We've got a contract to plan for. A drives brand sells matched drive-and-motor sets to builders of packing lines and small machine tools, and it wants us to make the 750 W AC servo motor, 30,000 a year. Its drive feeds three phases at up to 200 V, 4 A continuous and 12 A peak, and has the fuses and overload trip. We owe it 2.39 N m at 3000 rpm, 7.16 N m peak and 4500 rpm top speed. It reads a 2500-line incremental encoder on 5 V. No brake.

It must drop in where 80 mm motors go now: 80 mm square flange, pilot 70 h7 and 3 high, four 6 mm holes on a 90 circle, screws put in from the motor's side. The shaft is 19 h6, ends 35 mm from the flange face, with a 6 x 6 x 22 key and an M6 end thread. Belts pull it sideways with 390 N at the middle of the key, 21 mm out, and couplings push it in with 147 N. Keep it within 155 mm behind the flange face, 60 mm from the shaft line to its highest point, and 3.5 kg, as it often rides on a carriage. Leads can't leave through the back. They end in 4-way (power and earth) and 9-way plugs at 4.14 mm pitch. Expect gearbox oil at the flange, washing down, and 40 °C air: IP65, plugs excepted. Fitters will carry it by a lead, whatever we tell them. Service people must be able to change the encoder without disturbing the bearings.

Aim for 70 dollars at the factory gate. We're a motor factory, so winding and machining are home ground, but I can't add people in the winding hall, and new tools have to earn their money back in the first year.

# The design

**Torque inside an 80 mm square**

750 W at 3000 rpm is 750 / 314 = 2.39 N m, and the drive allows 4 A for it. I therefore need at least 0.60 N m an ampere. Too much is also bad, because the back voltage at 4500 rpm must stay under 200 V.

A distributed winding would run smoothly, but its coil ends cross those of the other phases. Three layers of 4.5 mm over a 2.2 mm support stand 15.7 mm out of each end of the iron. Coils wound on single teeth stand out 6.7 mm. The difference is 18 mm over both ends, which would take a 139 mm motor to 157 mm, past the 155 limit. I choose twelve slots and eight poles, one coil to a tooth.

The stack is 55 mm long, 72.09 outside and 43 in the bore, of 0.5 mm sheets. The rotor is 42 over its wrap, so the running gap is 0.5. Each tooth has 42 turns of 0.75 mm wire, four teeth in series to a phase. With an estimated 0.87 T in the gap, the constant is 3/√2 × 168 × 0.866 × 0.87 × 0.0425 × 0.055 = 0.63 N m/A. The offset between the magnet rows takes off 3.4% (cos 15°), leaving 0.606. That gives 2.4 N m at 4 A. At 4500 rpm the back voltage is 0.606 × 471 / √3 = 165 V. At 12 A the iron begins to saturate, and I estimate 7.05 N m: short of 7.16 even when cold. At the frame's 90 °C the magnets lose about 8%, which leaves 2.2 and 6.5 N m, too little. The stack must grow to at least 62 mm, as 7.05 × 0.92 × 62 / 55 = 7.3 N m, a little over for drag, and further if the rotor proves hotter than the frame, but not past 64 mm, where the back voltage of 165 × 64 / 55 = 192 V and the winding's resistance, √3 × 4 × 0.92 = 6 V, already make 198 V. Its inductance takes more, still to be worked out; if no length serves, I must ask the buyer whether the drive can weaken the field. Both limits rest on the estimated 0.87 T, so a measured sample must settle the length. At 62 mm it costs 7 mm of length, some 0.2 kg and 21 V more back voltage.

The magnets are NdFeB, sixteen in two rows. Twelve slots and eight poles cog 24 times a turn, every 15°, so I set the rows 7.5° apart to cancel the main part. One rotor sheet serves both rows: its ribs stand half the offset away from symmetry about its tabs, and the second pack is simply turned over. At 4500 rpm an 8.2 g magnet pulls outward with about 34 N. Glue and a cured glass wrap hold it.

**The body**

Housing and shields come to about 0.65 kg in aluminium. In grey iron they would be about 1.7 kg and the motor 4.1 kg, over the limit. A die-cast housing, drawn along its fins, would need draft: 1° over 95 mm is 1.7 mm a side, where the finished wall is down to 2.05 mm between the fins. I extrude it in 6063, saw it to 95 mm and bore it. The die is cheap, which suits the cost aim and the first-year payback. The shields, the encoder cover and the lead outlets have shapes that no extrusion gives, and 30,000 a year pays for die-casting in A380. On the shields and the cover, the joint faces and bores get stock and are machined.

Behind the flange, all four body pieces share one outline: an 80 mm square with a recess in each corner, so that a driver reaches the fixing screws straight from behind. M3 tie screws stand beside the recesses.

The stator is shrunk in. Sheets of 72.09 ±0.045 in a 72 M7 bore are 0.045 to 0.165 tight. At 150 °C the housing grows 72 × 23e-6 × 130 = 0.215, so even the tightest pair drops in. At 90 °C aluminium outgrows steel by about 0.055, so the loosest pair can lose its grip. A 2.5 mm steel pin through the housing into a notch in the end sheets takes over. Peak torque puts 7.16 / 0.036 = 200 N on it, or 41 MPa in shear.

**A shaft that is pulled sideways**

The bearing centres are 12.5 and 101 mm behind the flange face, 88.5 apart. The belt's 390 N acts 33.5 mm ahead of the front one, so the front bearing carries 538 N and the rear 148 N. A 6204 (12.7 kN) with the 147 N thrust sees about 594 N equivalent, and (12,700 / 594)³ million turns is some 54,000 hours at 3000 rpm. A 6202 (7.65 kN) does for the rear, at some 240 N with the wave washer's preload.

The front bearing is fixed. Inward thrust goes from shaft to circlip, inner ring, outer ring and a 3 mm steel plate, which four M3 screws draw against the ring. The rear bearing floats against a wave washer, so heat can't jam the pair. The shaft is C45, turned and ground. Its highest bending stress is about 17 MPa, at the 19.41 mm run-out under the front bearing's rear edge. Tripled for the notch it is 51 MPa, against some 250 that C45 endures in rotating bending. Stiffness and seat sizes settle its diameters, not strength.

**Coil ends without extra hands**

At 125 motors a day, twelve coils mean 3,000 wire ends to sort and join. I wrap each end on a pin in the moulded end insulator instead, and a ring-shaped circuit board joins all the pins in star. Epoxy then buries coils, pins and board and carries heat outward. The same insulator fits both ends of the stack, so one mould is enough.

A keyed three-way plug goes into a header on the board through a port in the housing. The earth core has its own screw and toothed washer in the housing. It is 34 mm long against the phases' 25, so it comes taut last.

**An encoder that can be changed**

An encoder with its own shaft needs a coupling of about 20 mm, which would put the motor at 159 mm. I buy a hollow-shaft unit and draw its hub onto the shaft's 8 mm tail. Its body can't be bolted rigidly, as 0.02 mm of run-out would have nowhere to go. A 0.3 mm spring-steel flexure gives across the axis, at an estimated 150 N/mm, so the run-out costs 3 N. It is stiff round the axis.

If the four rear tie screws alone held shield and cover, taking off the cover would free the rear bearing. The rear shield therefore has two sunk screws and a dowel of its own. To change an encoder, one opens the small outlet, draws the plug out, removes the cover, and undoes the hub screw and two flexure screws. Slots in the flexure allow about 3° each way to set the new one to the poles.

**Oil, water and tugged leads**

A standard 20 x 32 x 5 lip seal faces the gearbox oil. Three O-rings of 1.5 mm cord in 1.25 mm glands seal the body joints. Both leads leave forward through outlets on top, the encoder's slanting 30° to one side, each over a nitrile gasket. A hard polyurethane grommet is moulded onto each jacket, and its head is trapped between the outlet's front wall and its screw columns. The motor's own weight on one lead is about 30 N. Screws whose holes lead in from outside are set in thread locker.

**Order of building**

The stator is wound, soldered and inspected before potting, then goes into the warm housing. The power outlet is closed next. The rotor is pressed together, balanced with brass slugs and fitted to the front shield, then the circlip and the oil seal go in from the front. Rotor, rear shield, encoder, cover and encoder outlet follow in that order, all with hand tools.

**Check against the brief**

- Rated torque: 2.4 N m calculated at 4 A before drag, but missed hot, at 2.2, when the magnets are weaker. Peak: missed, at 7.05 N m estimated against 7.16, and 6.5 hot. Both to be tested hot with the longer stack.
- 4500 rpm: to be tested with the longer stack, with cold magnets and under load. Its back voltage of 186 V is only 14 V under the 200, on an estimated field, and the winding's own drop must fit in that; the 55 mm stack's is 165 V.
- Encoder, 2500 lines on 5 V, and no brake: met.
- Flange, pilot, shaft, key and thread: met, as given; fixing screws go in from behind.
- 390 N and 147 N on the shaft: met, about 54,000 hours for the front bearing.
- Length: met, 139 mm, or 146 with the longer stack. Height above the shaft line: met, 52 mm. Mass: met on estimate, about 3 kg, or 3.2.
- Leads and plugs: met; nothing leaves through the back.
- IP65: to be tested. Carrying by a lead: to be tested.
- 40 °C air: to be tested. Rated losses of about 90 W should warm the frame by 50 K to 90 °C. Encoder and nitrile seals are good to 100 °C. The winding's own temperature must still be worked out, against class F's 155 °C. A hand that touches the frame would be burnt, so builders must guard it within reach, and it needs a hot-surface sign.
- Encoder change: met; the rear shield stays on.
- Winding-hall labour and tool payback: not costed. The ring board and the shared insulator and rotor sheet serve them, but the winding hall's minutes a motor and the tools' prices must be worked out before release.
- 70 dollars: not costed. The extruded housing, the shared rotor sheet and insulator, and standard bearings and seal serve it; parts and labour have yet to be priced, also before release.

Weak spots that stay open: only 10 K of estimated margin at the encoder, which must give way to a hotter-rated unit if the test uses that up, and no temperature sensor, so the buyer must confirm that the drive's trip guards the winding. The power outlet's screws hold in only 3.2 mm of thread, because the housing wall is thin there. The power gasket has just 0.6 mm of rubber between the port and each rear screw hole; if it leaks, those screws must move apart. Changing the front bearing means pulling the oil seal first.

Not yet drawn in the model below:

- The longer stack, with magnets, shaft and housing to suit. No release before it has passed hot, and at 4500 rpm.
- The sign on the frame, and the guarding rule in the builders' instructions. No release without them either.

design.py (build123d, millimetres) builds the pieces and their assembly, and ends with product, the parts list, where each made piece names the folder of its shop programs. Its other words: bodies: what moves as one, the first standing still; joins: how the copies of a body hold; joints: a tree, each at 0 in the pose drawn; loose: taken away before the rest moves; cables: drawn only; order: each copy with the way it comes from, and how far; show: about six seconds of the product at work; stands: false if it is held, hung or bolted down; mounted: what a wall, door or bench holds; part_of: the larger machine; in_place: wound, tied or threaded where it sits; yearly: how many are made in a year; spec: the ratings, loads, sizes and flows of such a product; drives: what moves each axis; tools: tool points with their payload; tolerances: datums, sizes and fits that matter, by piece. Part 1 of 2:

FILE: design.py
"""750 W AC servo motor, 80 mm flange: 12 slots, 8 poles, 2.39 N m at 3000 rpm, incremental encoder, no brake."""

from functools import cache
from math import cos, hypot, radians, sin, tan

from build123d import *


# Places along the motor are x, from the flange face toward the shaft end. Round pieces are built along their own z.
frame = 80
axis_height = frame / 2
side_width = 52  # each side, between two corner recesses
recess_radius = 6
band_radius = 3
tie_out, tie_across = 36, 22  # four M3 tie screws at each end, in a pinwheel
m3_clear = 3.4
head_bore = 6
lead_in = 0.5
stock = 0.5  # on the machined faces of the castings
draft, core_draft = 1, 3
cast_radius = 0.8  # inside corners of the castings
spigot_play = 0.03
cord = 1.5  # O-rings
gland_depth, gland_width, gland_land = 1.25, 2, 1  # 17% squeeze

# Front shield: the standard face of 80 mm servo motors, pilot 70 h7 x 3, four holes on a 90 circle
flange_thick, flange_radius = 7.5, 7.5
front_thick = 10
pilot_d, pilot_high = 69.99, 3
pilot_inner_d, rib_face = 66, 2.5
bolt_circle, bolt_hole = 90, 6
tie_seat = -4
pocket_count, pocket_inner_d, pocket_outer_d, pocket_floor, pocket_rib = 8, 37, 60, -2.5, 1.6
plate_screw_circle, plate_screw_seat, plate_boss_d = 57, -2.5, 8
plate_column = (6.6, 33)  # width and reach
rim_slot_circle, rim_slot_wide, rim_slot_floor, rim_slot_span = 74, 2, -4, (5, 85)  # core out the rim
seal_bore, seal_d, seal_wide, seal_grip = 20, 32, 5, 0.2  # rubber-cased shaft seal, type TC
seal_lip_d, clip_room_d = 30, 31  # the circlip goes in through the seal's bore
front_spigot_long, front_boss_d = 4.5, 53
front_bearing = (20, 28.6, 47, 14)  # 6204: bore, inner ring, outside, width
front_bearing_x = -5.5  # its front face
front_relief_d = 41
clamp_gap = 0.3  # the plate clamps the outer ring, however narrow its tolerance leaves it
plate_thick, plate_side, plate_corner, plate_bore = 3, 51, 7, 41
plate_ear, plate_peg = (67, 10), (3, 1.5)  # the ears' span and width; across and height of the two pegs that centre and clock it
peg_socket = (3.3, 2.5)  # cored for those pegs: across, depth

# Housing
housing_long = 95
housing_x = -front_thick
fin_root_d = 76.6
fins = [(2.05, 2.7), (6.15, 2.7), (10.35, 2.9), (15, 3.6)]  # from the middle of a side, width
lobe_from, lobe_radius = 18.8, 3
deck_width, deck_fin = 26, (15.6, 2.4)  # the flat top under outlet and label
fin_fillet = 0.4
front_register_d, stator_seat_d, rear_register_d = 70.5, 72, 72.5
tie_thread, tie_drill = 10, 12
power_port_x, power_port, port_radius = -98.1, (6, 10.4), 2  # passes the phase plug, and leaves the gasket a land to the outlet's rear screws
earth_x, earth_y = -89.5, 2.5
dowel, dowel_proud, stator_pin, dowel_grip = (3, 10), 5, (2.5, 5), 0.02  # ISO 2338, pressed into reamed holes
label_size, label_x = (36, 20, 0.1), -36

# Rear shield
rear_x = housing_x - housing_long
rear_thick = 6
rear_web = 3
rear_spigot_long, rear_boss_d, spigot_wall = 4.5, 42, 3
rear_bearing = (15, 21.4, 35, 11)  # 6202
rear_bearing_x, rear_seat_play = -95.5, 0.02  # it floats against the wave washer
rear_relief_d, rear_hole_d = 27, 16
rear_ribs, rear_rib_wide, rear_rib_top = 6, 2, 2.5
cover_register_d, cover_spigot_long = 66.5, 4
post_circle, post_d, post_thread, post_drill = 51, 7, 7, 8
shield_screws, shield_screw_seat = [(tie_out, tie_across), (-tie_out, -tie_across)], 3.2  # its own two screws, sunk under the cover's flange
dowel_place, dowel_hole = (-tie_across, tie_out), 3.1  # clocks it within 0.3 electrical degrees
wave_d, wave_bore, wave_thick, wave_free, wave_preload = 34.5, 28, 0.4, 3, 0.2

# Encoder cover
cover_x = rear_x - rear_thick
cover_long, cover_flange, cover_edge = 28, 5.5, 1.5
cover_wall = 2.2
cup_d, cup_draft = 70.6, 1.5
rib_count, rib_pitch = 9, 4
rib_root, rib_end = (2.5, 39.6), (1.8, 38.5)  # width and reach
rib_long, rib_arch = 26, 320  # the ribs end on an arch of this radius
corner_from, corner_reach = 22, 30.5
pad_width, pad_high, pad_long = 25, 41, 24
pad_thread, pad_drill = 6, 6.8
signal_port_x, signal_port = -129.3, (6.4, 14)  # over the encoder's socket
pad_slot, pad_slot_y = (22, 2.6, 6), 36.8  # cores out the seat: width, height, depth

# Stator
sheet, sheet_count = 0.5, 110
stack = sheet * sheet_count
stack_x = -31
end_sheets = 6  # at each end, with wider slots for the insulator's skirts
slots = 12
slot_angle = 360 / slots
stator_d, stator_bore = 72.09, 43  # shrunk into the housing, and still 0.04 tight at rated load
tooth_wide, slot_top, slot_bottom, slot_mouth, slot_radius = 5.6, 23, 32.6, 3, 0.75
notch_wide, notch_floor, notch_play = 2.6, 34.5, 0.3  # in the end sheets' rim, for the stator pin
peg_count, peg_circle, peg_d, peg_long, peg_grip = 6, 67, 2, 2.5, 0.08  # the pegs hold the end insulators until the coils are wound
liner_thick, liner_gap = 0.25, 3.2
skirt_thick, skirt_long, skirt_play = 0.8, 2.5, 0.05  # laps the liner: 3.5 of creepage from wire to iron
coil_from, coil_to, coil_gap = 23.5, 31.4, 1.6  # the gap is the winding needle's lane
turns, wire_d = 42, 0.75  # a tooth; 0.92 ohms a phase and 0.63 N m an ampere. Rated losses of 90 W warm the mounted frame by 50 K
former_base, former_crown, former_high, former_wall, former_d = 1, 2.2, 7.5, 1.2, 70.2
former_flat = 34.7  # the gate's stub stands on it, clear of the housing
pin_circle, pin_angle, pin_d, pin_long, pin_foot = 67, 7.5, 1.2, 8, 1.3
pin_boss_d, pin_boss_high, pin_grip, pin_collar = 2.8, 4.6, 0.012, (2, 0.5)
potting_d, potting_bore = 70.4, 43.4
rear_potting_d, rear_potting_high = 72, 10  # buries the board and all its joints
potting_flat = 35.6  # under the earth screw's tip
board_d, board_bore, board_thick, board_hole = 70.6, 44.4, 1.2, 1.4
board_x = stack_x - stack - former_high
phase_pitch, leg_side, leg_long, leg_hole = 3, 0.64, 1.8, 1  # the phase header's square pins
phase_pads = [(-phase_pitch, 27.5), (0, 24.2), (phase_pitch, 27.5)]  # U, V, W, staggered for creepage
header_size, header_mouth = (10.6, 9, 5.6), 31.8
phase_plug_size, phase_silo, phase_contact = (9.6, 8.5, 4), (2.5, 6), (1.7, 10.5)

# Rotor
poles, skew = 8, 7.5
core_d, core_bore = 34, 22
core_rib = (1, 0.8)  # between the magnets: width, height
core_tab = (2.9, 0.8)  # two, opposite for balance, pass over the shaft's neck and clock the rows in its grooves: width, height
magnet_thick, magnet_edge, magnet_arc = 3.8, 1.5, 41
magnet_long = 27  # each row lies against its ring; the 1 between the rows takes up the stacks' tolerance and the glue
wrap_d = 42  # leaves a running gap of 0.5
ring_d, ring_thick, ring_holes, ring_hole_d, ring_hole_circle = 41, 2, 12, 5, 31.5
weight_d = 4.9  # a brass slug corrects 5 g mm, and six of them 19 g mm in each ring

# Shaft: end 19 h6 x 35 with a DIN 6885 A 6 x 6 x 22 key and an M6 centre thread
shaft_turn = 120  # where the key stands
shaft_tip, shaft_d = 35, 18.99
shaft_step = 4.5  # a square shoulder, which keeps a hub clear of the pilot
key_wide, key_long, keyway_deep, key_x = 6, 22, 3.5, 21
keyway_wide = key_wide - 0.02  # P9
end_thread, end_drill = 15, 18
journal_grip, core_grip = 0.01, 0.06  # k6 journals; the pressed core and its brass rings stay tight when hot
clip_groove_d, clip_groove_wide, clip_thick = 19, 1.3, 1.2  # DIN 471
collar_d, neck_d, tail_neck_d, tail_d = 26, 20, 12, 7.99
track_d, track_lead = 19.95, (0.1, 0.3)  # under the oil seal, with its lead-in; the bearing slips over it
tail_neck_x, tail_x = -112.5, -122.5
relief_wide, relief_deep = 1, 0.3  # run-outs for the grinding wheel
groove_wide, groove_deep = 3, 1.3
tail_thread, tail_drill = 10, 12
tail_flat, tail_flat_long = 3.3, 5  # clocks the encoder's disc to the poles
tip_centre, tail_centre = 8, 5
cap_d, cap_wall, cap_long, cap_nose = 22.6, 1.1, 35.5, 3.5
cap_bulge, cap_brim_d = (8.8, 13.8), 30
cap_rib, cap_grip = (0.5, 0.9), 0.35  # the ribs' radii at mouth and nose, and how far the shaft spreads them

# Encoder
flexure_thick, flexure_arm, flexure_eye, flexure_neck = 0.3, 1, 5.6, 5
flexure_d, flexure_bore, flexure_spoke = 27, 14, 4
flexure_ear, flexure_slot = (7, 10), (5.8, 3.2)
encoder_foot = (5, 0.8)  # two feet stand the encoder off the flexure
flexure_x = cover_x - cover_spigot_long
flexure_back = flexure_x - flexure_thick
encoder_x = flexure_back - encoder_foot[1]
encoder_d, encoder_wall, encoder_screw_circle = 42, 1.5, 36
hub_d, hub_seat, disc_z, encoder_board_z, encoder_board_thick = 12, -11, -13.5, -16, 1.6
socket_size, socket_mouth, socket_deep = (11, 9, 5.6), 30.5, 4
board_plug_size, signal_pitch = (9, 11, 4), 1.25

# Lead outlets
hood_wide, hood_top_wide = 22, 12
hood_wall, hood_foot, hood_column = 1.5, 4.2, 7.6  # the feet stand on the metal, and so set the gasket's squeeze to 20%
hood_eaves, hood_top = 88, 92
hood_screw_y, hood_screw_hole, hood_notch = 8, 3, 5.4
gasket_thick, gasket_fitted, gasket_wide, gasket_hole = 1, 0.8, 25, 4.4
collar_wall, collar_long = 0.8, 2.5
power_window, lip_span = (power_port[0] - 2 * collar_wall, 10), 8.4  # the power gasket's collar is two lips, on the port's long sides
signal_window = tuple(side - 2 * collar_wall for side in signal_port)
earth_window, earth_window_at = (10.6, 8.5), (earth_x + 1.8, earth_y - 0.25)
power_hood = dict(front=-74, long=30, ridge=20.5, deck=frame, seat=86.8, screws=(6.5, 24), lead_y=0, skew=0, port_x=power_port_x, port=power_port, window=power_window, collar_span=lip_span, head_wide=12.4)
signal_hood = dict(front=-115, long=19, ridge=11.5, deck=axis_height + pad_high, seat=86, screws=(9.5,), lead_y=3, skew=30, port_x=signal_port_x, port=signal_port, window=signal_window, collar_span=signal_port[1], head_wide=18)
lead_d, lead_high, core_wire_d, signal_wire_d = 6, 4.2, 1.7, 1
grommet_radius, grommet_proud, grommet_squeeze = 4.3, 1, 0.25
grommet_head, grommet_play = 4.5, 0.2
grommet_back = -hood_wall - grommet_play - grommet_head

# Plugs: Mini-Universal MATE-N-LOK, 4.14 pitch
way_pitch, plug_rim, plug_long, silo_long, silo = 4.14, 0.8, 14, 9.7, 3.6
clamp_long, clamp_wide, clamp_high, clamp_low, clamp_lap = 30, 20, 8.5, 5, 4
clamp_screw_x, clamp_screw_y, clamp_seat = 7, 6.5, 3
clamp_jaw, clamp_bore, clamp_rib = 12, 7.2, (6.7, 1.2)  # the ribs' bore and width
plug_lug = (1.5, 1, 6)  # on each side of a plug, for the clamp: length, reach, height
sleeve_d, power_sleeve_long, signal_sleeve_long = 7.4, 50, 25
sleeve_gap = 4
power_plug_at, signal_plug_at = (-96, 76), (-88, 54)


def slope(high, degrees):
    return high * tan(radians(degrees))


def polar(radius, degrees):
    return radius * cos(radians(degrees)), radius * sin(radians(degrees))


def pinwheel():
    return [(tie_across, tie_out), (-tie_out, tie_across), (-tie_across, -tie_out), (tie_out, -tie_across)]


def diagonals(circle):
    return [polar(circle / 2, 45 + 90 * k) for k in range(4)]


def section(points):
    """Half a lengthwise section from (radius, z) points, to be revolved about Z."""
    with BuildSketch(Plane.XZ) as half:
        Polygon(*points, align=None)
        if half.sketch_local.faces()[0].normal_at().Z < 0:
            Polygon(*reversed(points), align=None, mode=Mode.REPLACE)
    return half.sketch


def circles(z, places, d):
    with BuildSketch(Plane.XY.offset(z)) as holes:
        with Locations(*places):
            Circle(d / 2)
    return holes.sketch


def annulus(z, outside, bore):
    with BuildSketch(Plane.XY.offset(z)) as ring:
        Circle(outside / 2)
        Circle(bore / 2, mode=Mode.SUBTRACT)
    return ring.sketch


def band_outline(z=0):
    """The outline that housing, shields and cover share: a square with a recess at each fixing screw."""
    with BuildSketch(Plane.XY.offset(z)) as band:
        Rectangle(frame, side_width)
        Rectangle(side_width, frame)
        corners = band.vertices().group_by(lambda v: round(hypot(v.X, v.Y), 3))
        fillet(corners[0], recess_radius)
        fillet(corners[1], band_radius)
    return band.sketch


def spigot(register_d, root, tip):
    """A spigot's turned outline from its tip to its root: lead-in, O-ring groove, land."""
    r, way = (register_d - spigot_play) / 2, 1 if tip > root else -1
    floor, near, far = register_d / 2 - gland_depth, root + way * gland_land, root + way * (gland_land + gland_width)
    return [(r - lead_in, tip), (r, tip - way * lead_in), (r, far), (floor, far), (floor, near), (r, near), (r, root)]


# ---------------------------------------------------------------- frame

plate_x = front_bearing_x - front_bearing[3]
front_boss_end = plate_x + clamp_gap
front_spigot_end = -front_thick - front_spigot_long
seal_floor = rib_face - seal_wide
plate_pegs = [(plate_screw_circle / 2, 0), (-plate_screw_circle / 2, 0)]
column_ways = [Rot(0, 0, turn) for turn in (0, 45, 135)]
pilot_profile = [(pilot_d / 2 - lead_in, pilot_high), (pilot_d / 2, pilot_high - lead_in), (pilot_d / 2, 0)]
seal_profile = [(pilot_inner_d / 2, pilot_high), (pilot_inner_d / 2 - lead_in, rib_face), (seal_d / 2 + lead_in, rib_face), (seal_d / 2, rib_face - lead_in), (seal_d / 2, seal_floor), (seal_lip_d / 2, seal_floor)]
front_seat_profile = [(front_bearing[2] / 2 + lead_in, front_boss_end), (front_bearing[2] / 2, front_boss_end + lead_in), (front_bearing[2] / 2, front_bearing_x), (front_relief_d / 2 - stock, front_bearing_x)]


def cored(sketch, deep):
    """What a core leaves: a pocket with draft and a rounded floor, deep along Z."""
    with BuildPart() as pocket:
        extrude(sketch, amount=abs(deep), dir=(0, 0, deep), taper=core_draft)
        fillet(pocket.edges().group_by(Axis.Z)[-1 if deep > 0 else 0], cast_radius)
    return pocket.part


@cache
def front_shield_casting():
    top, back, boss_end, spigot_end = pilot_high + stock, -front_thick - stock, front_boss_end - stock, front_spigot_end
    floor, relief, lip = front_bearing_x - stock, front_bearing_x + 0.5, seal_floor - 1
    pilot_r, spigot_r, seat_r = pilot_d / 2 + stock, front_register_d / 2 + stock, front_bearing[2] / 2 - stock / 2
    with BuildPart() as casting:
        with BuildSketch(Plane.XY.offset(stock)):
            RectangleRounded(frame, frame, flange_radius)
        extrude(amount=-flange_thick - stock, taper=draft)
        extrude(band_outline(stock), amount=back - stock, taper=draft)
        revolve(section([(0, top), (pilot_r - slope(pilot_high, core_draft), top), (pilot_r, stock), (spigot_r, back), (spigot_r - slope(front_spigot_long, core_draft), spigot_end), (0, spigot_end)]), Axis.Z)
        # bearing boss, with a column for each screw and peg of the bearing plate, and the rooms between them
        with BuildSketch(Plane.XY.offset(spigot_end)) as boss:
            Circle(front_boss_d / 2)
            with Locations(*column_ways):
                Rectangle(2 * plate_column[1], plate_column[0])
            fillet(boss.vertices(), 1.5)
        extrude(amount=boss_end - spigot_end, taper=core_draft)
        with BuildSketch(Plane.XY.offset(spigot_end), mode=Mode.PRIVATE) as rooms:
            Circle(front_register_d / 2 - spigot_wall)
            Circle(front_boss_d / 2, mode=Mode.SUBTRACT)
            with Locations(*column_ways):
                Rectangle(frame, plate_column[0], mode=Mode.SUBTRACT)
            fillet(rooms.vertices(), 1.5)
        add(cored(rooms.sketch, floor - spigot_end), mode=Mode.SUBTRACT)
        extrude(circles(boss_end, plate_pegs, peg_socket[0]), amount=peg_socket[1], taper=core_draft, mode=Mode.SUBTRACT)
        revolve(section([
            (0, top), (seal_d / 2 - stock / 2, top), (seal_d / 2 - 1.5 * stock, seal_floor + stock), (seal_lip_d / 2, seal_floor + stock), (seal_lip_d / 2 - 0.1, lip), (clip_room_d / 2, lip), (clip_room_d / 2 + 0.5, relief),
            (front_relief_d / 2 - 0.5, relief), (front_relief_d / 2, floor), (seat_r - slope(floor - boss_end, core_draft), floor), (seat_r, boss_end), (0, boss_end),
        ]), Axis.Z, mode=Mode.SUBTRACT)
        # pockets between the radial ribs of the pilot face
        with BuildSketch(Plane.XY.offset(top), mode=Mode.PRIVATE) as pockets:
            Circle(pocket_outer_d / 2)
            Circle(pocket_inner_d / 2, mode=Mode.SUBTRACT)
            with PolarLocations(0, pocket_count // 2, angular_range=180):
                Rectangle(pilot_d, pocket_rib, mode=Mode.SUBTRACT)
            with Locations(*diagonals(plate_screw_circle)):
                Circle(plate_boss_d / 2, mode=Mode.SUBTRACT)
            fillet(pockets.vertices(), 1.2)
        add(cored(pockets.sketch, pocket_floor - top), mode=Mode.SUBTRACT)
        # slots in the rim, which the housing covers
        with BuildSketch(Plane.XY.offset(back)):
            with PolarLocations(0, 4):
                SlotArc(Edge.make_circle(rim_slot_circle / 2, Plane.XY, *rim_slot_span), rim_slot_wide)
        extrude(amount=rim_slot_floor - back, dir=(0, 0, 1), taper=2, mode=Mode.SUBTRACT)
        # cored leads for the fixing holes and the screw heads
        extrude(circles(stock, diagonals(bolt_circle), bolt_hole - stock), amount=-flange_thick - stock, taper=core_draft, mode=Mode.SUBTRACT)
        extrude(circles(stock, pinwheel(), head_bore - stock), amount=tie_seat, taper=core_draft, mode=Mode.SUBTRACT)
        extrude(circles(top, diagonals(plate_screw_circle), head_bore - stock), amount=plate_screw_seat + stock - top, taper=core_draft, mode=Mode.SUBTRACT)
    return casting.part


def make_front_shield():
    with BuildPart() as shield:
        add(front_shield_casting())
        revolve(section([(0, pilot_high), *pilot_profile, (frame, 0), (frame, 10), (0, 10)]), Axis.Z, mode=Mode.SUBTRACT)
        revolve(section([(0, pilot_high), *seal_profile, (0, seal_floor)]), Axis.Z, mode=Mode.SUBTRACT)
        revolve(section([(0, front_boss_end - 2), (frame, front_boss_end - 2), (frame, front_boss_end), *front_seat_profile, (0, front_bearing_x)]), Axis.Z, mode=Mode.SUBTRACT)
        outline = spigot(front_register_d, -front_thick, front_spigot_end)
        revolve(section([(outline[0][0], front_boss_end), *outline, (frame, -front_thick), (frame, front_boss_end)]), Axis.Z, mode=Mode.SUBTRACT)
        with Locations(*diagonals(bolt_circle)):
            Hole(bolt_hole / 2)
        with Locations(*pinwheel()):
            CounterBoreHole(m3_clear / 2, head_bore / 2, -tie_seat)
        with Locations(*[(x, y, rib_face) for x, y in diagonals(plate_screw_circle)]):
            CounterBoreHole(m3_clear / 2, head_bore / 2, rib_face - plate_screw_seat)
    return shield.part


def make_bearing_plate():
    """Two half-sheared pegs stand in the front shield, so that its threads meet the screws."""
    with BuildPart() as plate:
        with BuildSketch() as outline:
            RectangleRounded(plate_side, plate_side, plate_corner)
            SlotOverall(*plate_ear)
            fillet([v for v in outline.vertices() if abs(abs(v.X) - plate_side / 2) < 0.001 and abs(v.Y) < plate_ear[1]], 2)
            Circle(plate_bore / 2, mode=Mode.SUBTRACT)
        extrude(amount=plate_thick)
        with Locations(*diagonals(plate_screw_circle)):
            Hole(3 / 2)  # M3
        extrude(circles(plate_thick, plate_pegs, plate_peg[0]), amount=plate_peg[1])
        extrude(circles(0, plate_pegs, plate_peg[0]), amount=plate_peg[1], mode=Mode.SUBTRACT)
    return plate.part


@cache
def housing_outline():
    """The extrusion: eight fins between two lobes on three sides, and a flat deck on top."""
    with BuildSketch() as profile:
        add(band_outline())
        with PolarLocations(0, 2, angular_range=180):
            Rectangle(2 * frame, 2 * lobe_from, mode=Mode.SUBTRACT)
        fillet([v for v in profile.vertices() if sorted((round(abs(v.X), 3), round(abs(v.Y), 3))) == [lobe_from, frame / 2]], lobe_radius)
        Circle(fin_root_d / 2)
        for way in (1, -1):
            for across, wide in fins:
                with Locations((0, way * across)):
                    SlotOverall(frame, wide)
                with Locations((way * across, -frame / 4)):
                    SlotOverall(frame / 2, wide, rotation=90)
            with Locations((way * deck_fin[0], frame / 4)):
                SlotOverall(frame / 2, deck_fin[1], rotation=90)
        with Locations((0, frame / 4)):
            RectangleRounded(deck_width, frame / 2, fin_fillet)
    return profile.sketch


@cache
def housing_blank():
    with BuildPart() as blank:
        extrude(housing_outline(), amount=-housing_long)
        roots = [e for e in blank.edges().filter_by(Axis.Z) if abs(hypot(e.center().X, e.center().Y) - fin_root_d / 2) < 0.001 and abs(e.center().Y) > 0.1]
        fillet(roots, fin_fillet)
    return blank.part


stator_shoulder = stack_x - housing_x
stator_pin_x = stack_x - stack + end_sheets * sheet - notch_play - stator_pin[0] / 2
dowel_drill = dowel[1] - dowel_proud + 1
housing_bore = [
    (rear_register_d / 2 + lead_in, -housing_long), (rear_register_d / 2, -housing_long + 2 * lead_in), (rear_register_d / 2, stator_shoulder - stack - 1), (stator_seat_d / 2, stator_shoulder - stack),
    (stator_seat_d / 2, stator_shoulder), (front_register_d / 2, stator_shoulder), (front_register_d / 2, -2 * lead_in), (front_register_d / 2 + lead_in, 0),
]
power_screws = [(power_hood["front"] - back, way * hood_screw_y) for back in power_hood["screws"] for way in (1, -1)]
signal_screws = [(signal_hood["front"] - back, way * hood_screw_y) for back in signal_hood["screws"] for way in (1, -1)]


def tapped_hole(d, pitch, thread, drill, z, way, point=118):
    """A blind hole along Z: the thread at its major diameter, the core hole beyond it, the drill's point."""
    core = (d - pitch) / 2
    with BuildPart() as hole:
        revolve(section([(0, z), (d / 2, z), (d / 2, z + way * thread), (core, z + way * thread), (core, z + way * drill), (0, z + way * (drill + slope(core, 90 - point / 2)))]), Axis.Z)
    return hole.part


def blind_hole(d, deep, z):
    """A plain hole toward +Z, with the drill's point."""
    with BuildPart() as hole:
        revolve(section([(0, z), (d / 2, z), (d / 2, z + deep), (0, z + deep + slope(d / 2, 31))]), Axis.Z)
    return hole.part


def deck(high, x0):
    """The plane of an outlet's seat on a piece whose own z = 0 lies at x0; its coordinates are the motor's x and y."""
    return Plane(origin=(0, high, -x0), x_dir=(0, 0, 1), z_dir=(0, 1, 0))


def make_housing():
    with BuildPart() as housing:
        add(housing_blank())
        revolve(section([(0, -housing_long), *housing_bore, (0, 0)]), Axis.Z, mode=Mode.SUBTRACT)
        for z, way, places in ((0, -1, pinwheel()), (-housing_long, 1, pinwheel() + shield_screws)):
            with Locations(*places):
                add(tapped_hole(3, 0.5, tie_thread, tie_drill, z, way), mode=Mode.SUBTRACT)
        with Locations(dowel_place):
            add(blind_hole(dowel[0] - dowel_grip, dowel_drill, -housing_long), mode=Mode.SUBTRACT)
        with BuildSketch(deck(frame / 2, housing_x)):
            with Locations((power_port_x, 0)):
                RectangleRounded(*power_port, port_radius)
            with Locations((stator_pin_x, 0)):
                Circle((stator_pin[0] - dowel_grip) / 2)
            with Locations((earth_x, earth_y)):
                Circle(3 / 2)  # M3
            with Locations(*power_screws):
                Circle(2.5 / 2)  # M2.5
        extrude(amount=-10, mode=Mode.SUBTRACT)
    return housing.part


rear_boss_end = rear_bearing_x - rear_x
rear_floor = rear_web - rear_thick
cover_spigot_end = -rear_thick - cover_spigot_long
posts = [(post_circle / 2, 0), (-post_circle / 2, 0)]
rear_seat_r = (rear_bearing[2] + rear_seat_play) / 2
rear_seat_profile = [(rear_seat_r + lead_in, rear_boss_end), (rear_seat_r, rear_boss_end - lead_in), (rear_seat_r, rear_floor), (rear_relief_d / 2 - stock, rear_floor)]


@cache
def rear_shield_casting():
    parting, front, boss_end, back = -rear_thick - stock, rear_spigot_long, rear_boss_end + stock, cover_spigot_end - stock
    spigot_r, room_r, seat_r = rear_register_d / 2 + stock, rear_register_d / 2 - spigot_wall, rear_seat_r - stock / 2
    ring_r, inner_r = cover_register_d / 2 + stock, cover_register_d / 2 - spigot_wall
    with BuildPart() as casting:
        extrude(band_outline(parting), amount=stock - parting, taper=draft)
        revolve(section([(0, front), (spigot_r - slope(rear_spigot_long, core_draft), front), (spigot_r, stock), (ring_r, parting), (ring_r - slope(cover_spigot_long, core_draft), back), (0, back)]), Axis.Z)
        # bearing boss, and pockets between its ribs
        extrude(circles(front, [(0, 0)], 2 * room_r), amount=rear_rib_top - front, taper=core_draft, mode=Mode.SUBTRACT)
        extrude(circles(rear_rib_top, [(0, 0)], rear_boss_d), amount=boss_end - rear_rib_top, taper=core_draft)
        with BuildSketch(Plane.XY.offset(rear_rib_top), mode=Mode.PRIVATE) as pockets:
            Circle(room_r - stock)
            Circle(rear_boss_d / 2 + stock, mode=Mode.SUBTRACT)
            with PolarLocations(0, rear_ribs // 2, angular_range=180):
                Rectangle(frame, rear_rib_wide, mode=Mode.SUBTRACT)
            Rectangle(frame, post_d - 1, mode=Mode.SUBTRACT)  # behind the posts
            fillet(pockets.vertices(), 1.5)
        add(cored(pockets.sketch, rear_floor - rear_rib_top), mode=Mode.SUBTRACT)
        # the encoder's side: a room inside the cover's spigot, with two posts for the flexure
        with BuildSketch(Plane.XY.offset(back), mode=Mode.PRIVATE) as room:
            Circle(inner_r)
            with PolarLocations(post_circle / 2 + 5, 2):
                SlotCenterToCenter(10, post_d, mode=Mode.SUBTRACT)
            fillet([v for v in room.vertices() if abs(hypot(v.X, v.Y) - inner_r) < 0.001], 1.5)
        add(cored(room.sketch, -rear_thick - back), mode=Mode.SUBTRACT)
        revolve(section([
            (0, boss_end), (seat_r, boss_end), (seat_r - slope(boss_end - rear_floor - stock, core_draft), rear_floor + stock), (rear_relief_d / 2, rear_floor + stock), (rear_relief_d / 2 - 0.5, rear_floor - 0.5),
            (rear_hole_d / 2 + slope(rear_web, core_draft), rear_floor - 0.5), (rear_hole_d / 2, -rear_thick), (0, -rear_thick),
        ]), Axis.Z, mode=Mode.SUBTRACT)
        extrude(circles(stock, pinwheel() + shield_screws, m3_clear - 0.2), amount=parting - stock, taper=2, mode=Mode.SUBTRACT)
    return casting.part


def make_rear_shield():
    with BuildPart() as shield:
        add(rear_shield_casting())
        revolve(section([(0, rear_boss_end + 2), (frame, rear_boss_end + 2), (frame, rear_boss_end), *rear_seat_profile, (0, rear_floor)]), Axis.Z, mode=Mode.SUBTRACT)
        outline = spigot(rear_register_d, 0, rear_spigot_long)
        revolve(section([(outline[0][0], rear_boss_end), *outline, (frame, 0), (frame, rear_boss_end)]), Axis.Z, mode=Mode.SUBTRACT)
        outline = spigot(cover_register_d, -rear_thick, cover_spigot_end)
        revolve(section([(0, cover_spigot_end - 2), (0, cover_spigot_end), *outline, (frame, -rear_thick), (frame, cover_spigot_end - 2)]), Axis.Z, mode=Mode.SUBTRACT)
        with Locations(*pinwheel(), *shield_screws):
            Hole(m3_clear / 2)
        extrude(circles(-rear_thick, shield_screws, head_bore), amount=shield_screw_seat, mode=Mode.SUBTRACT)
        with Locations(dowel_place):
            Hole(dowel_hole / 2)
        with Locations(*posts):
            add(tapped_hole(3, 0.5, post_thread, post_drill, cover_spigot_end, 1, 140), mode=Mode.SUBTRACT)
    return shield.part


cover_bore = [(cover_register_d / 2 + lead_in, 0), (cover_register_d / 2, -lead_in * 1.5), (cover_register_d / 2, -cover_spigot_long - 0.5), (cover_register_d / 2 - 1, -cover_spigot_long - 1.5)]


def rib_section(z, across, wide, reach):
    with BuildSketch(Plane.XY.offset(z)) as rib:
        with Locations(((reach + 25) / 2, across)):
            SlotOverall(reach - 25, wide)
    return rib.sketch


def cover_room():
    mouth, floor = (cover_register_d - stock) / 2, cover_wall - cover_long
    with BuildPart() as room:
        revolve(section([(0, stock), (mouth, stock), (mouth - slope(stock - floor, 2), floor), (0, floor)]), Axis.Z)
        fillet(room.edges().group_by(Axis.Z)[0], 1)
    return room.part


def cover_port():
    """The window for the encoder's plug, which a slide forms from outside."""
    with BuildPart() as port:
        with BuildSketch(deck(pad_high, cover_x)):
            with Locations((signal_port_x, 0)):
                RectangleRounded(*signal_port, port_radius)
        window = port.pending_faces[0]
        extrude(window, amount=frame, taper=-core_draft)
        extrude(window, amount=-12, taper=core_draft)
    return port.part


@cache
def cover_casting():
    root = cover_edge - cover_flange
    with BuildPart() as side:
        for k in range(rib_count):
            across = (k - rib_count // 2) * rib_pitch
            loft([rib_section(root, across, *rib_root), rib_section(-rib_long - 0.1, across, *rib_end)], ruled=True)
    with BuildPart() as casting:
        with PolarLocations(0, 3, start_angle=180, angular_range=270):
            add(side.part)
        outer = side.solids().sort_by(Axis.Y)
        add([outer[0], outer[-1]], rotation=(0, 0, 90))
        # a block on each diagonal, flush with the corner recess
        with BuildSketch(Plane.XY.offset(root)):
            with GridLocations(corner_from + corner_reach, corner_from + corner_reach, 2, 2):
                RectangleRounded(corner_reach - corner_from, corner_reach - corner_from, 1.2)
        extrude(amount=-rib_long - 0.1 - root, taper=draft)
        extrude(circles(root, diagonals(2 * (side_width / 2 + recess_radius) / cos(radians(45))), 2 * recess_radius + 0.6), amount=-rib_long - root, taper=-draft, mode=Mode.SUBTRACT)
        with Locations(Pos(0, 0, rib_arch - rib_long) * Rot(0, 90, 0)):
            Cylinder(rib_arch, 2 * frame, rotation=(0, 0, 180), mode=Mode.INTERSECT)
        with BuildPart(mode=Mode.ADD) as flange:
            extrude(band_outline(stock), amount=-cover_flange - stock, taper=draft)
            fillet(flange.edges().group_by(Axis.Z)[0], cover_edge)
        with BuildPart(mode=Mode.ADD) as cup:
            extrude(circles(root, [(0, 0)], cup_d), amount=-cover_long - root, taper=cup_draft)
            fillet(cup.edges().group_by(Axis.Z)[0], cover_edge)
        # seat of the signal outlet
        with BuildSketch(Plane.XY.offset(stock)):
            with Locations((0, pad_high + 1.5 * stock)):
                RectangleRounded(pad_width + 0.6, 14, 1, align=(Align.CENTER, Align.MAX))
        extrude(amount=-pad_long - stock, taper=draft)
        with BuildSketch(Plane.XY.offset(stock)):
            with Locations((0, pad_slot_y)):
                SlotOverall(*pad_slot[:2])
        extrude(amount=-pad_slot[2] - stock, taper=core_draft, mode=Mode.SUBTRACT)
        add([cover_room(), cover_port()], mode=Mode.SUBTRACT)
        extrude(circles(stock, pinwheel(), m3_clear - 0.2), amount=-cover_flange - stock, taper=2, mode=Mode.SUBTRACT)
    return casting.part


def make_encoder_cover():
    with BuildPart() as cover:
        add(cover_casting())
        revolve(section([(0, 2), (frame, 2), (frame, 0), *cover_bore, (0, cover_bore[-1][1])]), Axis.Z, mode=Mode.SUBTRACT)
        with Locations((0, pad_high, 0)):
            Box(frame, 5, frame, align=(Align.CENTER, Align.MIN, Align.CENTER), mode=Mode.SUBTRACT)
        with Locations(*pinwheel()):
            Hole(m3_clear / 2, cover_flange)
        with Locations(*[deck(pad_high, cover_x).location * Pos(*place) for place in signal_screws]):
            add(tapped_hole(2.5, 0.45, pad_thread, pad_drill, 0, -1, 140), mode=Mode.SUBTRACT)
    return cover.part


def make_rating_label():
    with BuildPart() as label:
        with BuildSketch():
            RectangleRounded(*label_size[:2], 1.5)
        extrude(amount=label_size[2])
    return label.part


# ---------------------------------------------------------------- stator


def slot_outline(inset=0):
    """One slot, along +X, between parallel-sided teeth."""
    half = lambda s: slope(s, slot_angle / 2) - (tooth_wide / 2 + inset) / cos(radians(slot_angle / 2))
    top, bottom = slot_top + inset, slot_bottom - inset
    with BuildSketch() as slot:
        Polygon((top, -half(top)), (bottom, -half(bottom)), (bottom, half(bottom)), (top, half(top)), align=None)
        fillet(slot.vertices(), slot_radius - inset)
    return slot.sketch


@cache
def stator_outline(inset=0):
    with BuildSketch() as outline:
        Circle(stator_d / 2)
        Circle(stator_bore / 2, mode=Mode.SUBTRACT)
        with PolarLocations(0, slots, start_angle=slot_angle / 2):
            add(slot_outline(inset), mode=Mode.SUBTRACT)
        with PolarLocations(slot_top - 1, slots, start_angle=slot_angle / 2):
            Rectangle(4, slot_mouth, mode=Mode.SUBTRACT)
    return outline.sketch


def make_stator_lamination():
    with BuildPart() as lamination:
        extrude(stator_outline(), amount=sheet)
    return lamination.part


end_inset = -skirt_thick - skirt_play
pegs = [polar(peg_circle / 2, k * 360 / peg_count) for k in range(peg_count)]


def notch_outline():
    with BuildSketch() as notch:
        with Locations((0, notch_floor)):
            RectangleRounded(notch_wide, 2.5, 0.25, align=(Align.CENTER, Align.MIN))
    return notch.sketch


def make_end_lamination():
    """The stator pin stands in its notch: the flanks take the torque, and the first plain sheet keeps the stack from sliding out."""
    with BuildPart() as lamination:
        extrude(stator_outline(end_inset), amount=sheet)
        extrude(notch_outline(), amount=sheet, mode=Mode.SUBTRACT)
        with Locations(*pegs):
            Hole(peg_d / 2)
    return lamination.part


def make_slot_liner():
    with BuildPart() as liner:
        with BuildSketch():
            add(slot_outline())
            add(slot_outline(liner_thick), mode=Mode.SUBTRACT)
            with Locations((slot_top, 0)):
                Rectangle(2, liner_gap, mode=Mode.SUBTRACT)
        extrude(amount=stack / 2 + former_base, both=True)
    return liner.part


pin_places = [polar(pin_circle / 2, way * pin_angle) for way in (1, -1)]


@cache
def tooth_former():
    """What stands on the insulator at one tooth: the coil lies over its crown, between its two walls."""
    outer_wall = coil_to + 0.05 + former_wall / 2
    with BuildPart() as former:
        with BuildSketch(Plane.YZ.offset(coil_from - 0.5)) as crown:
            with Locations((0, former_base)):
                Rectangle(tooth_wide, former_crown - former_base, align=(Align.CENTER, Align.MIN))
            fillet(crown.vertices().group_by(Axis.Y)[-1], 0.9)
        extrude(amount=coil_to - coil_from + 1)
        with BuildSketch(Plane.XY.offset(former_base)):
            with Locations((coil_from - 0.05 - former_wall / 2, 0)):
                Rectangle(former_wall, 9.6)
            with Locations((outer_wall, 0)):
                Rectangle(former_wall, 5)
        extrude(amount=former_high - former_base, taper=draft)
        with BuildSketch(Plane.XY.offset(former_base)):
            with Locations((outer_wall, 0)):
                Rectangle(former_wall, 14)
            with Locations(*pin_places):
                Circle(pin_boss_d / 2)
        extrude(amount=pin_boss_high - former_base, taper=draft)
        extrude(circles(pin_foot, pin_places, pin_d - pin_grip), amount=pin_boss_high, mode=Mode.SUBTRACT)
    return former.part


def make_end_insulator():
    """One ring covers each end of the stack. A skirt goes down into every slot, behind the liner, and the walls keep the liners in."""
    with BuildPart() as ring:
        with BuildSketch():
            add(stator_outline())
            Circle(former_d / 2, mode=Mode.INTERSECT)
            Circle(potting_bore / 2, mode=Mode.SUBTRACT)
            with Locations((former_flat, 0)):
                Rectangle(1, former_d, align=(Align.MIN, Align.CENTER), mode=Mode.SUBTRACT)
        extrude(amount=former_base)
        with BuildSketch():
            with PolarLocations(0, slots, start_angle=slot_angle / 2):
                add(slot_outline(-skirt_thick))
            add(stator_outline(), mode=Mode.INTERSECT)
        extrude(amount=skirt_long, dir=(0, 0, -1))
        with PolarLocations(0, slots):
            add(tooth_former())
        with BuildPart(mode=Mode.ADD) as studs:
            extrude(circles(0, pegs, peg_d + peg_grip), amount=-peg_long)
            chamfer(studs.edges().group_by(Axis.Z)[0], 0.3)
    return ring.part


def coil_section(radius, build):
    inner, corner = tooth_wide + 2 * liner_thick, former_crown - former_base
    with BuildSketch(Plane.YZ.offset(radius)) as turn:
        RectangleRounded(inner + 2 * build, stack + 2 * (former_crown + build), corner + build)
    return turn.sketch


def coil_build(radius):
    return slope(radius, slot_angle / 2) - coil_gap / 2 / cos(radians(slot_angle / 2)) - tooth_wide / 2 - liner_thick


@cache
def coil_envelope():
    # the turns as one solid, with the wire's start and end wrapped round their pins
    wrap_z = -stack / 2 - pin_boss_high
    with BuildPart() as coil:
        loft([coil_section(radius, coil_build(radius)) for radius in (coil_from, coil_to)], ruled=True)
        extrude(circles(wrap_z, pin_places, pin_d + 2 * wire_d), amount=-2 * wire_d)
        with BuildSketch(Plane.YZ.offset(coil_to - 1)):
            with Locations(*[(y, wrap_z - 0.6) for x, y in pin_places]):
                Circle(wire_d / 2)
        extrude(amount=pin_places[0][0] - coil_to + 1)
    return coil.part


def make_coil():
    with BuildPart() as coil:
        add(coil_envelope())
        extrude(coil_section(coil_from, 0), amount=coil_to - coil_from, mode=Mode.SUBTRACT)
        extrude(circles(-stack / 2, pin_places, pin_d), amount=-former_high, mode=Mode.SUBTRACT)
    return coil.part


def make_terminal_pin():
    # the board stands on its collar; its foot is drawn without the knurl, 1.4 across, that bites into the boss
    with BuildPart() as pin:
        Cylinder(pin_d / 2, pin_long, align=(Align.CENTER, Align.CENTER, Align.MIN))
        chamfer(pin.edges().filter_by(GeomType.CIRCLE), 0.2)
        extrude(circles(pin_foot + pin_long - former_high, [(0, 0)], pin_collar[0]), amount=pin_collar[1])
    return pin.part


board_pins = [polar(pin_circle / 2, k * slot_angle + way * pin_angle) for k in range(slots) for way in (-1, 1)]
board_back = board_x - board_thick


def make_connection_board():
    with BuildPart() as board:
        extrude(annulus(0, board_d, board_bore), amount=board_thick)
        with Locations(*board_pins):
            Hole(board_hole / 2)
        with Locations(*phase_pads):
            Hole(leg_hole / 2)
    return board.part


phase_plug_seat = (0, header_mouth, power_port_x - board_back)


def phase_silos(grip=0):
    """Their chamfers key the plug."""
    with BuildSketch(Plane.XZ) as silos:
        with GridLocations(phase_pitch, 1, 3, 1):
            Rectangle(phase_silo[0] - grip, phase_silo[0] - grip)
        chamfer(silos.vertices().group_by(Axis.Y)[0], 0.6)
    return silos.sketch


def make_phase_plug():
    """Its shoulder is at y = 0."""
    with BuildPart() as plug:
        with BuildSketch(Plane.XZ):
            RectangleRounded(phase_plug_size[0], phase_plug_size[2], 1)
        extrude(amount=-phase_plug_size[1])
        extrude(phase_silos(), amount=phase_silo[1])
        with Locations(Plane.XZ.offset(-phase_plug_size[1])):
            with GridLocations(phase_pitch, 1, 3, 1):
                CounterBoreHole(phase_contact[0] / 2, 2 / 2, phase_plug_size[1] + phase_silo[1] - phase_contact[1])
    return plug.part


def make_phase_contact():
    # a socket that is crimped to its core; it is drawn without its leaves and lances, a little tight on the header's pin
    with BuildPart() as contact:
        with BuildSketch(Plane.XZ.offset(phase_silo[1])):
            Circle(phase_contact[0] / 2)
        extrude(amount=-phase_contact[1])
        with BuildSketch(Plane.XZ):
            Rectangle(leg_side - 0.02, leg_side)
        extrude(amount=phase_silo[1], mode=Mode.SUBTRACT)
    return contact.part


def make_header_pin(pad_y):
    """It stands in the plug's contact and turns into the board; the outer two are cranked to their pads."""
    foot, z = phase_pads[1][1], phase_plug_seat[2]
    crank = [(foot, -0.9), (pad_y, -0.9)] if pad_y > foot else []
    with BuildPart() as pin:
        with BuildSketch(Plane.YZ):
            with BuildLine():
                FilletPolyline((header_mouth - 1, z), (foot, z), *crank, (pad_y, leg_long), radius=leg_side)
            trace(line_width=leg_side)
        extrude(amount=leg_side / 2, both=True)
    return pin.part


def header_form():
    with BuildPart() as form:
        with Locations((0, header_mouth, 0)):
            Box(*header_size, align=(Align.CENTER, Align.MAX, Align.MAX))
    return form.part


def make_phase_header():
    """It lies on the board's rear face, with its mouth under the housing's port."""
    with BuildPart() as header:
        add(header_form())
        extrude(Pos(phase_plug_seat) * phase_silos(0.02), amount=phase_silo[1], mode=Mode.SUBTRACT)
        add([Pos(x, 0, 0) * make_header_pin(y) for x, y in phase_pads], mode=Mode.SUBTRACT)
    return header.part


def make_potting():
    """The resin fills the slots, and buries the coil ends, the pins and the board; only the header stands out of it."""
    end = stack / 2
    with BuildPart() as tooth:
        add(coil_envelope())
        with Locations(Pos(0, 0, end), Pos(0, 0, -end) * Rot(180, 0, 0)):
            add(tooth_former())
        extrude(circles(-end - pin_foot, pin_places, pin_d), amount=-pin_long)
        extrude(circles(-end - former_high, pin_places, pin_collar[0]), amount=pin_collar[1])
        extrude(circles(end + pin_foot, pin_places, pin_d), amount=pin_boss_high - pin_foot)
    with BuildPart() as potting:
        extrude(annulus(end + former_base, potting_d, potting_bore), amount=former_high - former_base)
        extrude(annulus(-end - former_base, rear_potting_d, potting_bore), amount=former_base - rear_potting_high)
        with Locations((0, potting_flat, -end)):
            Box(rear_potting_d, 1, rear_potting_high, align=(Align.CENTER, Align.MIN, Align.MAX), mode=Mode.SUBTRACT)
        with BuildSketch():
            with PolarLocations(0, slots, start_angle=slot_angle / 2):
                add(slot_outline(liner_thick))
                with Locations((potting_bore / 2, 0)):
                    Rectangle(slot_top + 1 - potting_bore / 2, slot_mouth, align=(Align.MIN, Align.CENTER))
        extrude(amount=end + former_base, both=True)
        with PolarLocations(0, slots):
            add(tooth.part, mode=Mode.SUBTRACT)
        extrude(annulus(-end - former_high, board_d, board_bore), amount=-board_thick, mode=Mode.SUBTRACT)
        with Locations((0, 0, -end - former_high - board_thick)):
            add(header_form(), mode=Mode.SUBTRACT)
        extrude(circles(-end - former_high, phase_pads, leg_hole), amount=leg_long - board_thick, mode=Mode.SUBTRACT)
    return potting.part


# ---------------------------------------------------------------- rotor

core_x = stack_x + ring_thick
core_end = stack_x - stack - ring_thick
rear_journal_end = rear_bearing_x - rear_bearing[3] - 0.5
front_journal_r, rear_journal_r, core_seat_r = (front_bearing[0] + journal_grip) / 2, (rear_bearing[0] + journal_grip) / 2, (core_bore + core_grip) / 2
shaft_front = [
    (shaft_d / 2 - 1, shaft_tip), (shaft_d / 2, shaft_tip - 1), (shaft_d / 2, shaft_step), (track_d / 2 - track_lead[0], shaft_step), (track_d / 2, shaft_step - track_lead[1]),
    (track_d / 2, front_bearing_x + clip_groove_wide), (front_journal_r, front_bearing_x), (front_journal_r, plate_x), (collar_d / 2 - lead_in, plate_x), (collar_d / 2, plate_x - lead_in), (collar_d / 2, core_x),
]
shaft_rear = [
    (tail_d / 2 - lead_in, tail_x), (tail_d / 2, tail_x + lead_in), (tail_d / 2, tail_neck_x), (tail_neck_d / 2 - lead_in, tail_neck_x), (tail_neck_d / 2, tail_neck_x + lead_in),
    (tail_neck_d / 2, rear_journal_end), (rear_journal_r - lead_in, rear_journal_end), (rear_journal_r, rear_journal_end + lead_in), (rear_journal_r, rear_bearing_x),
    (neck_d / 2 - lead_in, rear_bearing_x), (neck_d / 2, rear_bearing_x + lead_in), (neck_d / 2, core_end - 1.5), (core_seat_r - lead_in, core_end - 1.5), (core_seat_r, core_end), (core_seat_r, core_x), (collar_d / 2, core_x),
]
reliefs = [(shaft_d / 2, shaft_step), (front_journal_r, plate_x), (core_seat_r, core_x - relief_wide), (rear_journal_r, rear_bearing_x - relief_wide), (tail_d / 2, tail_neck_x - relief_wide)]


def make_shaft():
    with BuildPart() as shaft:
        revolve(section([(0, shaft_tip), *shaft_front, *shaft_rear[-2::-1], (0, tail_x)]), Axis.Z)
        extrude(annulus(front_bearing_x, collar_d, clip_groove_d), amount=clip_groove_wide, mode=Mode.SUBTRACT)
        for radius, z in reliefs:
            extrude(annulus(z, collar_d, 2 * (radius - relief_deep)), amount=relief_wide, mode=Mode.SUBTRACT)
        add(tapped_hole(6, 1, end_thread, end_drill, shaft_tip, -1), mode=Mode.SUBTRACT)
        add(tapped_hole(4, 0.7, tail_thread, tail_drill, tail_x, 1), mode=Mode.SUBTRACT)
        for z, way, d in ((shaft_tip, -1, tip_centre), (tail_x, 1, tail_centre)):  # 60 degree centres
            revolve(section([(0, z), (d / 2, z), (0, z + way * slope(d / 2, 60))]), Axis.Z, mode=Mode.SUBTRACT)
        with BuildSketch(Plane.YZ.offset(shaft_d / 2 - keyway_deep)):
            with Locations((0, key_x)):
                SlotOverall(key_long, keyway_wide, rotation=90)
        extrude(amount=key_wide, mode=Mode.SUBTRACT)
        for way in (1, -1):
            with BuildSketch(Plane.YZ.offset(way * (core_bore / 2 - groove_deep))):
                SlotCenterPoint((0, (stack_x + core_end - 3) / 2), (0, stack_x), groove_wide)
            extrude(amount=way * groove_wide, mode=Mode.SUBTRACT)
        with Locations((tail_flat, 0, tail_x)):
            Box(2, tail_d, tail_flat_long, align=(Align.MIN, Align.CENTER, Align.MIN), mode=Mode.SUBTRACT)
    return shaft.part


def make_key():
    with BuildPart() as key:
        with BuildSketch(Plane.YZ):
            SlotOverall(key_long, key_wide, rotation=90)
        extrude(amount=key_wide)
        chamfer(key.edges().group_by(Axis.X)[0] + key.edges().group_by(Axis.X)[-1], 0.3)
    return key.part


def make_rotor_lamination():
    """Its tabs stand half the skew off a pole, so that the second stack, turned over, is offset by the whole."""
    with BuildPart() as lamination:
        with BuildSketch():
            Circle(core_d / 2)
            with PolarLocations(core_d / 2, poles, start_angle=(skew + 360 / poles) / 2):
                RectangleRounded(2 * core_rib[1], core_rib[0], 0.25)
            Circle(core_bore / 2, mode=Mode.SUBTRACT)
            with PolarLocations(core_bore / 2, 2):
                RectangleRounded(2 * core_tab[1], core_tab[0], 0.3)
        extrude(amount=sheet)
    return lamination.part


def make_balance_ring():
    with BuildPart() as ring:
        extrude(annulus(0, ring_d, core_bore), amount=ring_thick)
        with PolarLocations(ring_hole_circle / 2, ring_holes):
            Hole(ring_hole_d / 2)
    return ring.part


def make_balance_weight():
    with BuildPart() as weight:
        Cylinder(weight_d / 2, ring_thick, align=(Align.CENTER, Align.CENTER, Align.MIN))
    return weight.part


def make_magnet():
    """It thins toward its edges, against cogging."""
    inner, edge = [[polar(core_d / 2 + rise, way * magnet_arc / 2) for way in (-1, 1)] for rise in (0, magnet_edge)]
    with BuildPart() as magnet:
        with BuildSketch():
            with BuildLine():
                ThreePointArc(inner[1], (core_d / 2, 0), inner[0])
                Line(inner[0], edge[0])
                ThreePointArc(edge[0], (core_d / 2 + magnet_thick, 0), edge[1])
                Line(edge[1], inner[1])
            make_face()
        extrude(amount=magnet_long, dir=(0, 0, 1))
    return magnet.part


def make_magnet_wrap():
    with BuildPart() as wrap:
        extrude(annulus(0, wrap_d, core_d + 2 * magnet_thick), amount=stack)
    return wrap.part


def cap_form(inset):
    """The cap's sleeve with its tunnel for the key and its round nose; with inset, the room inside it."""
    long, reach = cap_long - inset, cap_bulge[1] - inset
    with BuildPart() as form:
        extrude(circles(0, [(0, 0)], cap_d - 2 * inset), amount=long, taper=draft / 2)
        fillet(form.edges().group_by(Axis.Z)[-1], cap_nose - inset)
        with BuildPart() as tunnel:
            with BuildSketch():
                RectangleRounded(reach, cap_bulge[0] - 2 * inset, 2 - inset, align=(Align.MIN, Align.CENTER))
            extrude(amount=long - 0.1, taper=draft / 2)
            revolve(section([(0, 0), (reach + 2, 0), (reach + 2, long - 1.3 * cap_nose + inset / 2), (reach - 4, long - 0.3), (0, long - 0.3)]), Axis.Z, mode=Mode.INTERSECT)
    return form.part

@cache
def make_shaft_cap():
    """Guards shaft and key in transport; three ribs grip the shaft."""
    with BuildPart() as cap:
        add(cap_form(0))
        extrude(circles(0, [(0, 0)], cap_brim_d), amount=cap_wall, taper=core_draft)
        add(cap_form(cap_wall), mode=Mode.SUBTRACT)
        with BuildPart():
            with PolarLocations(shaft_d / 2 + cap_rib[1] - cap_grip, 3, start_angle=60):
                Cone(*cap_rib, cap_long, align=(Align.CENTER, Align.CENTER, Align.MIN))
            add(cap_form(cap_wall / 2), mode=Mode.INTERSECT)
    return cap.part


# ---------------------------------------------------------------- bearings, seals and fasteners


def ball_track(bore, ring, outside, wide, play):
    with BuildSketch(Plane.XZ) as track:
        with Locations(((bore + outside) / 4, wide / 2)):
            Circle((outside - bore) * 0.29 / 2 + play)
    return track.sketch


def make_inner_ring(bore, ring, outside, wide):
    with BuildPart() as inner:
        extrude(annulus(0, ring, bore), amount=wide)
        chamfer(inner.edges().filter_by(GeomType.CIRCLE).group_by(SortBy.RADIUS)[0], 0.5)
        revolve(ball_track(bore, ring, outside, wide, 0.03), Axis.Z, mode=Mode.SUBTRACT)
    return inner.part


def make_outer_ring(bore, ring, outside, wide):
    # with its seals, 0.3 back from the faces, and its balls as one ring
    with BuildPart() as outer:
        extrude(annulus(0, outside, ring + 0.2), amount=wide)
        chamfer(outer.edges().filter_by(GeomType.CIRCLE).group_by(SortBy.RADIUS)[-1], 0.5)
        for z in (0, wide - 0.3):
            extrude(circles(z, [(0, 0)], outside - (ring - bore) * 0.8), amount=0.3, mode=Mode.SUBTRACT)
        revolve(ball_track(bore, ring, outside, wide, 0), Axis.Z)
    return outer.part


def make_circlip():
    with BuildPart() as clip:
        with BuildSketch():
            with Locations((-0.6, 0)):
                Circle(clip_groove_d / 2 + 2)
            with Locations((clip_groove_d / 2 + 2, 0)):
                RectangleRounded(4.4, 9.4, 1.5)
                with Locations((0.3, 2.7), (0.3, -2.7)):
                    Circle(1, mode=Mode.SUBTRACT)
                Rectangle(8, 1.4, mode=Mode.SUBTRACT)
            Circle(clip_groove_d / 2, mode=Mode.SUBTRACT)
        extrude(amount=clip_thick)
    return clip.part


wave_gap = rear_bearing_x - rear_bearing[3] - rear_x - rear_floor


def make_wave_washer():
    # pressed from its free height to the gap, it gives 75 N; it is drawn only a little higher than it sits
    rise = (wave_gap + wave_preload - wave_thick) / 2
    rims = [Edge.make_spline([Vector(*polar(d / 2, a), rise * (1 + cos(radians(3 * a)))) for a in range(0, 360, 10)], periodic=True) for d in (wave_bore, wave_d)]
    with BuildPart() as washer:
        add(Solid.extrude(Face.make_surface_from_curves(*rims), (0, 0, wave_thick)))
    return washer.part


def make_oil_seal():
    """Its open side and main lip, at z = 0, face outward, to the oil; its back stands on the shield's shoulder."""
    r, lip = (seal_d + seal_grip) / 2, seal_bore / 2
    with BuildPart() as seal:
        revolve(section([
            (r - 0.4, 0), (r, 0.6), (r, seal_wide - 0.6), (r - 0.3, seal_wide), (lip + 1, seal_wide), (lip - 0.1, seal_wide - 0.4), (lip + 0.9, seal_wide - 1.2), (lip - 0.2, 1.2), (lip + 0.7, 0.4),
            (lip + 2.2, 0.4), (lip + 2.2, seal_wide - 1.4), (r - 1.4, seal_wide - 1.4), (r - 1.4, 0),
        ]), Axis.Z)
    return seal.part


def make_o_ring(register_d):
    with BuildPart() as ring:
        Torus(register_d / 2 - gland_depth + cord / 2, cord / 2)
    return ring.part


def make_cap_screw(d, long):
    """ISO 4762"""
    head, socket = {2.5: (4.5, 2), 3: (5.5, 2.5), 4: (7, 3)}[d]
    with BuildPart() as screw:
        revolve(section([(0, -long), (0.38 * d, -long), (d / 2, 0.12 * d - long), (d / 2, 0), (head / 2, 0), (head / 2, 0.9 * d), (head / 2 - 0.1 * d, d), (0, d)]), Axis.Z)
        with BuildSketch(Plane.XY.offset(d)):
            RegularPolygon(socket / 2, 6, major_radius=False)
        extrude(amount=-0.55 * d, mode=Mode.SUBTRACT)
    return screw.part


def make_pan_screw(d, long):
    """ISO 7045"""
    head, high = {2: (4, 1.6), 2.5: (5, 2.1), 3: (5.6, 2.4)}[d]
    with BuildPart() as screw:
        revolve(section([(0, -long), (0.38 * d, -long), (d / 2, 0.12 * d - long), (d / 2, 0), (head / 2, 0), (head / 2, high), (0, high)]), Axis.Z)
        fillet(screw.edges().group_by(Axis.Z)[-1], 0.55 * high)
        with BuildSketch(Plane.XY.offset(high)):
            Rectangle(0.9 * d, 0.22 * d)
            Rectangle(0.22 * d, 0.9 * d)
        extrude(amount=-0.55 * high, mode=Mode.SUBTRACT)
    return screw.part


def make_dowel(d, long):
    """ISO 2338"""
    with BuildPart() as pin:
        Cylinder(d / 2, long, align=(Align.CENTER, Align.CENTER, Align.MIN))
        chamfer(pin.edges().filter_by(GeomType.CIRCLE), 0.1 * d)
    return pin.part


def make_nut():
    """ISO 4032 M2.5"""
    with BuildPart() as nut:
        with BuildSketch():
            RegularPolygon(5 / 2, 6, major_radius=False)
            Circle(2.5 / 2, mode=Mode.SUBTRACT)
        extrude(amount=2)
    return nut.part


# ---------------------------------------------------------------- encoder

encoder_screws = [(0, encoder_screw_circle / 2), (0, -encoder_screw_circle / 2)]
encoder_posts = [polar(encoder_d / 2 - 2.5, a) for a in (30, 150, 270)]
socket_floor = (0, socket_mouth - socket_deep, signal_port_x - encoder_x)


def make_flexure():
    """A square of thin arms on a stiff cross. Two sides carry the encoder and two stand on the posts; each pair bends one way across the axis (150 N/mm),
    and takes torque along its length (1300 N m a radian). The slots let the encoder be set to the poles, 3 degrees each way."""
    side = encoder_screw_circle
    with BuildSketch() as windows:
        Rectangle(side - flexure_arm, side - flexure_arm)
        Circle(flexure_d / 2, mode=Mode.SUBTRACT)
        with PolarLocations(0, 2, start_angle=45, angular_range=180):
            Rectangle(2 * side, flexure_spoke, mode=Mode.SUBTRACT)
        with Locations(*encoder_screws):
            Circle(flexure_eye / 2, mode=Mode.SUBTRACT)
        fillet(windows.vertices(), 0.6)
    with BuildPart() as flexure:
        with BuildSketch() as outline:
            Rectangle(side + flexure_arm, side + flexure_arm)
            Rectangle(post_circle, flexure_neck)
            with Locations(*posts):
                Rectangle(*flexure_ear)
            with Locations(*encoder_screws):
                Circle(flexure_eye / 2)
            fillet([v for v in outline.vertices() if abs(v.X) > 0.1], 1)
            add(windows.sketch, mode=Mode.SUBTRACT)
            Circle(flexure_bore / 2, mode=Mode.SUBTRACT)
            with Locations(*posts):
                SlotOverall(*flexure_slot, rotation=90, mode=Mode.SUBTRACT)
            with Locations(*encoder_screws):
                Circle(2.7 / 2, mode=Mode.SUBTRACT)
        extrude(amount=flexure_thick)
    return flexure.part


def make_encoder_body():
    """A cup, which the board closes over the disc."""
    outside, inside = encoder_d / 2, encoder_d / 2 - encoder_wall
    with BuildPart() as body:
        revolve(section([(hub_d / 2 + 0.1, 0), (outside, 0), (outside, encoder_board_z), (inside, encoder_board_z), (inside, -6), (11, -6), (11, hub_seat + 1), (hub_d / 2 + 0.1, hub_seat + 1)]), Axis.Z)
        extrude(circles(-6, encoder_posts, 4.4), amount=encoder_board_z + 6)
        extrude(circles(encoder_board_z, encoder_posts, 2), amount=6, mode=Mode.SUBTRACT)
        extrude(circles(-6, [(-14, 0)], 5), amount=disc_z + 6.8)  # lamp and lens
        extrude(circles(0, encoder_screws, encoder_foot[0]), amount=encoder_foot[1])
        extrude(circles(-5.5, encoder_screws, 2.5), amount=5.5 + encoder_foot[1], mode=Mode.SUBTRACT)
    return body.part


def make_encoder_board():
    back = encoder_board_z - encoder_board_thick
    with BuildPart() as board:
        with BuildSketch(Plane.XY.offset(encoder_board_z)):
            Circle(encoder_d / 2)
            Rectangle(socket_size[0] + 1, socket_mouth, align=(Align.CENTER, Align.MIN))
            Circle(10 / 2, mode=Mode.SUBTRACT)
        extrude(amount=-encoder_board_thick)
        with BuildSketch(Plane.XY.offset(encoder_board_z)):  # receiver and fixed mask
            with Locations((-14, 0)):
                Rectangle(6, 8)
        extrude(amount=1.2)
        with BuildSketch(Plane.XY.offset(back)):  # line driver, comparators, start-up logic
            with Locations((12, -2), (-12, -2)):
                Rectangle(4, 10)
            with Locations((0, -11)):
                Rectangle(8.7, 4)
        extrude(amount=-1.6)
        with BuildSketch(Plane.XY.offset(back)):
            with Locations((0, 9)):
                with GridLocations(3, 1, 7, 1):
                    Rectangle(1.25, 2)
        extrude(amount=-0.7)
        extrude(circles(back, encoder_posts, 2.2), amount=encoder_board_thick, mode=Mode.SUBTRACT)
        with Locations((0, socket_mouth, encoder_board_z)):  # keyed socket of the signal lead, facing the cover's window
            Box(*socket_size, align=(Align.CENTER, Align.MAX, Align.MIN))
        with Locations(socket_floor):
            add(make_encoder_plug(0.02), mode=Mode.SUBTRACT)
    return board.part


def make_encoder_plug(grip=0):
    """A groove on one side keys it."""
    with BuildPart() as plug:
        Box(board_plug_size[0] - grip, board_plug_size[1], board_plug_size[2] - grip, align=(Align.CENTER, Align.MIN, Align.CENTER))
        chamfer(plug.edges().group_by(Axis.Y)[0], 0.4)
        with Locations((2, 0, -board_plug_size[2] / 2)):
            Box(1, socket_deep + 1, 1, align=(Align.CENTER, Align.MIN, Align.CENTER), mode=Mode.SUBTRACT)
    return plug.part
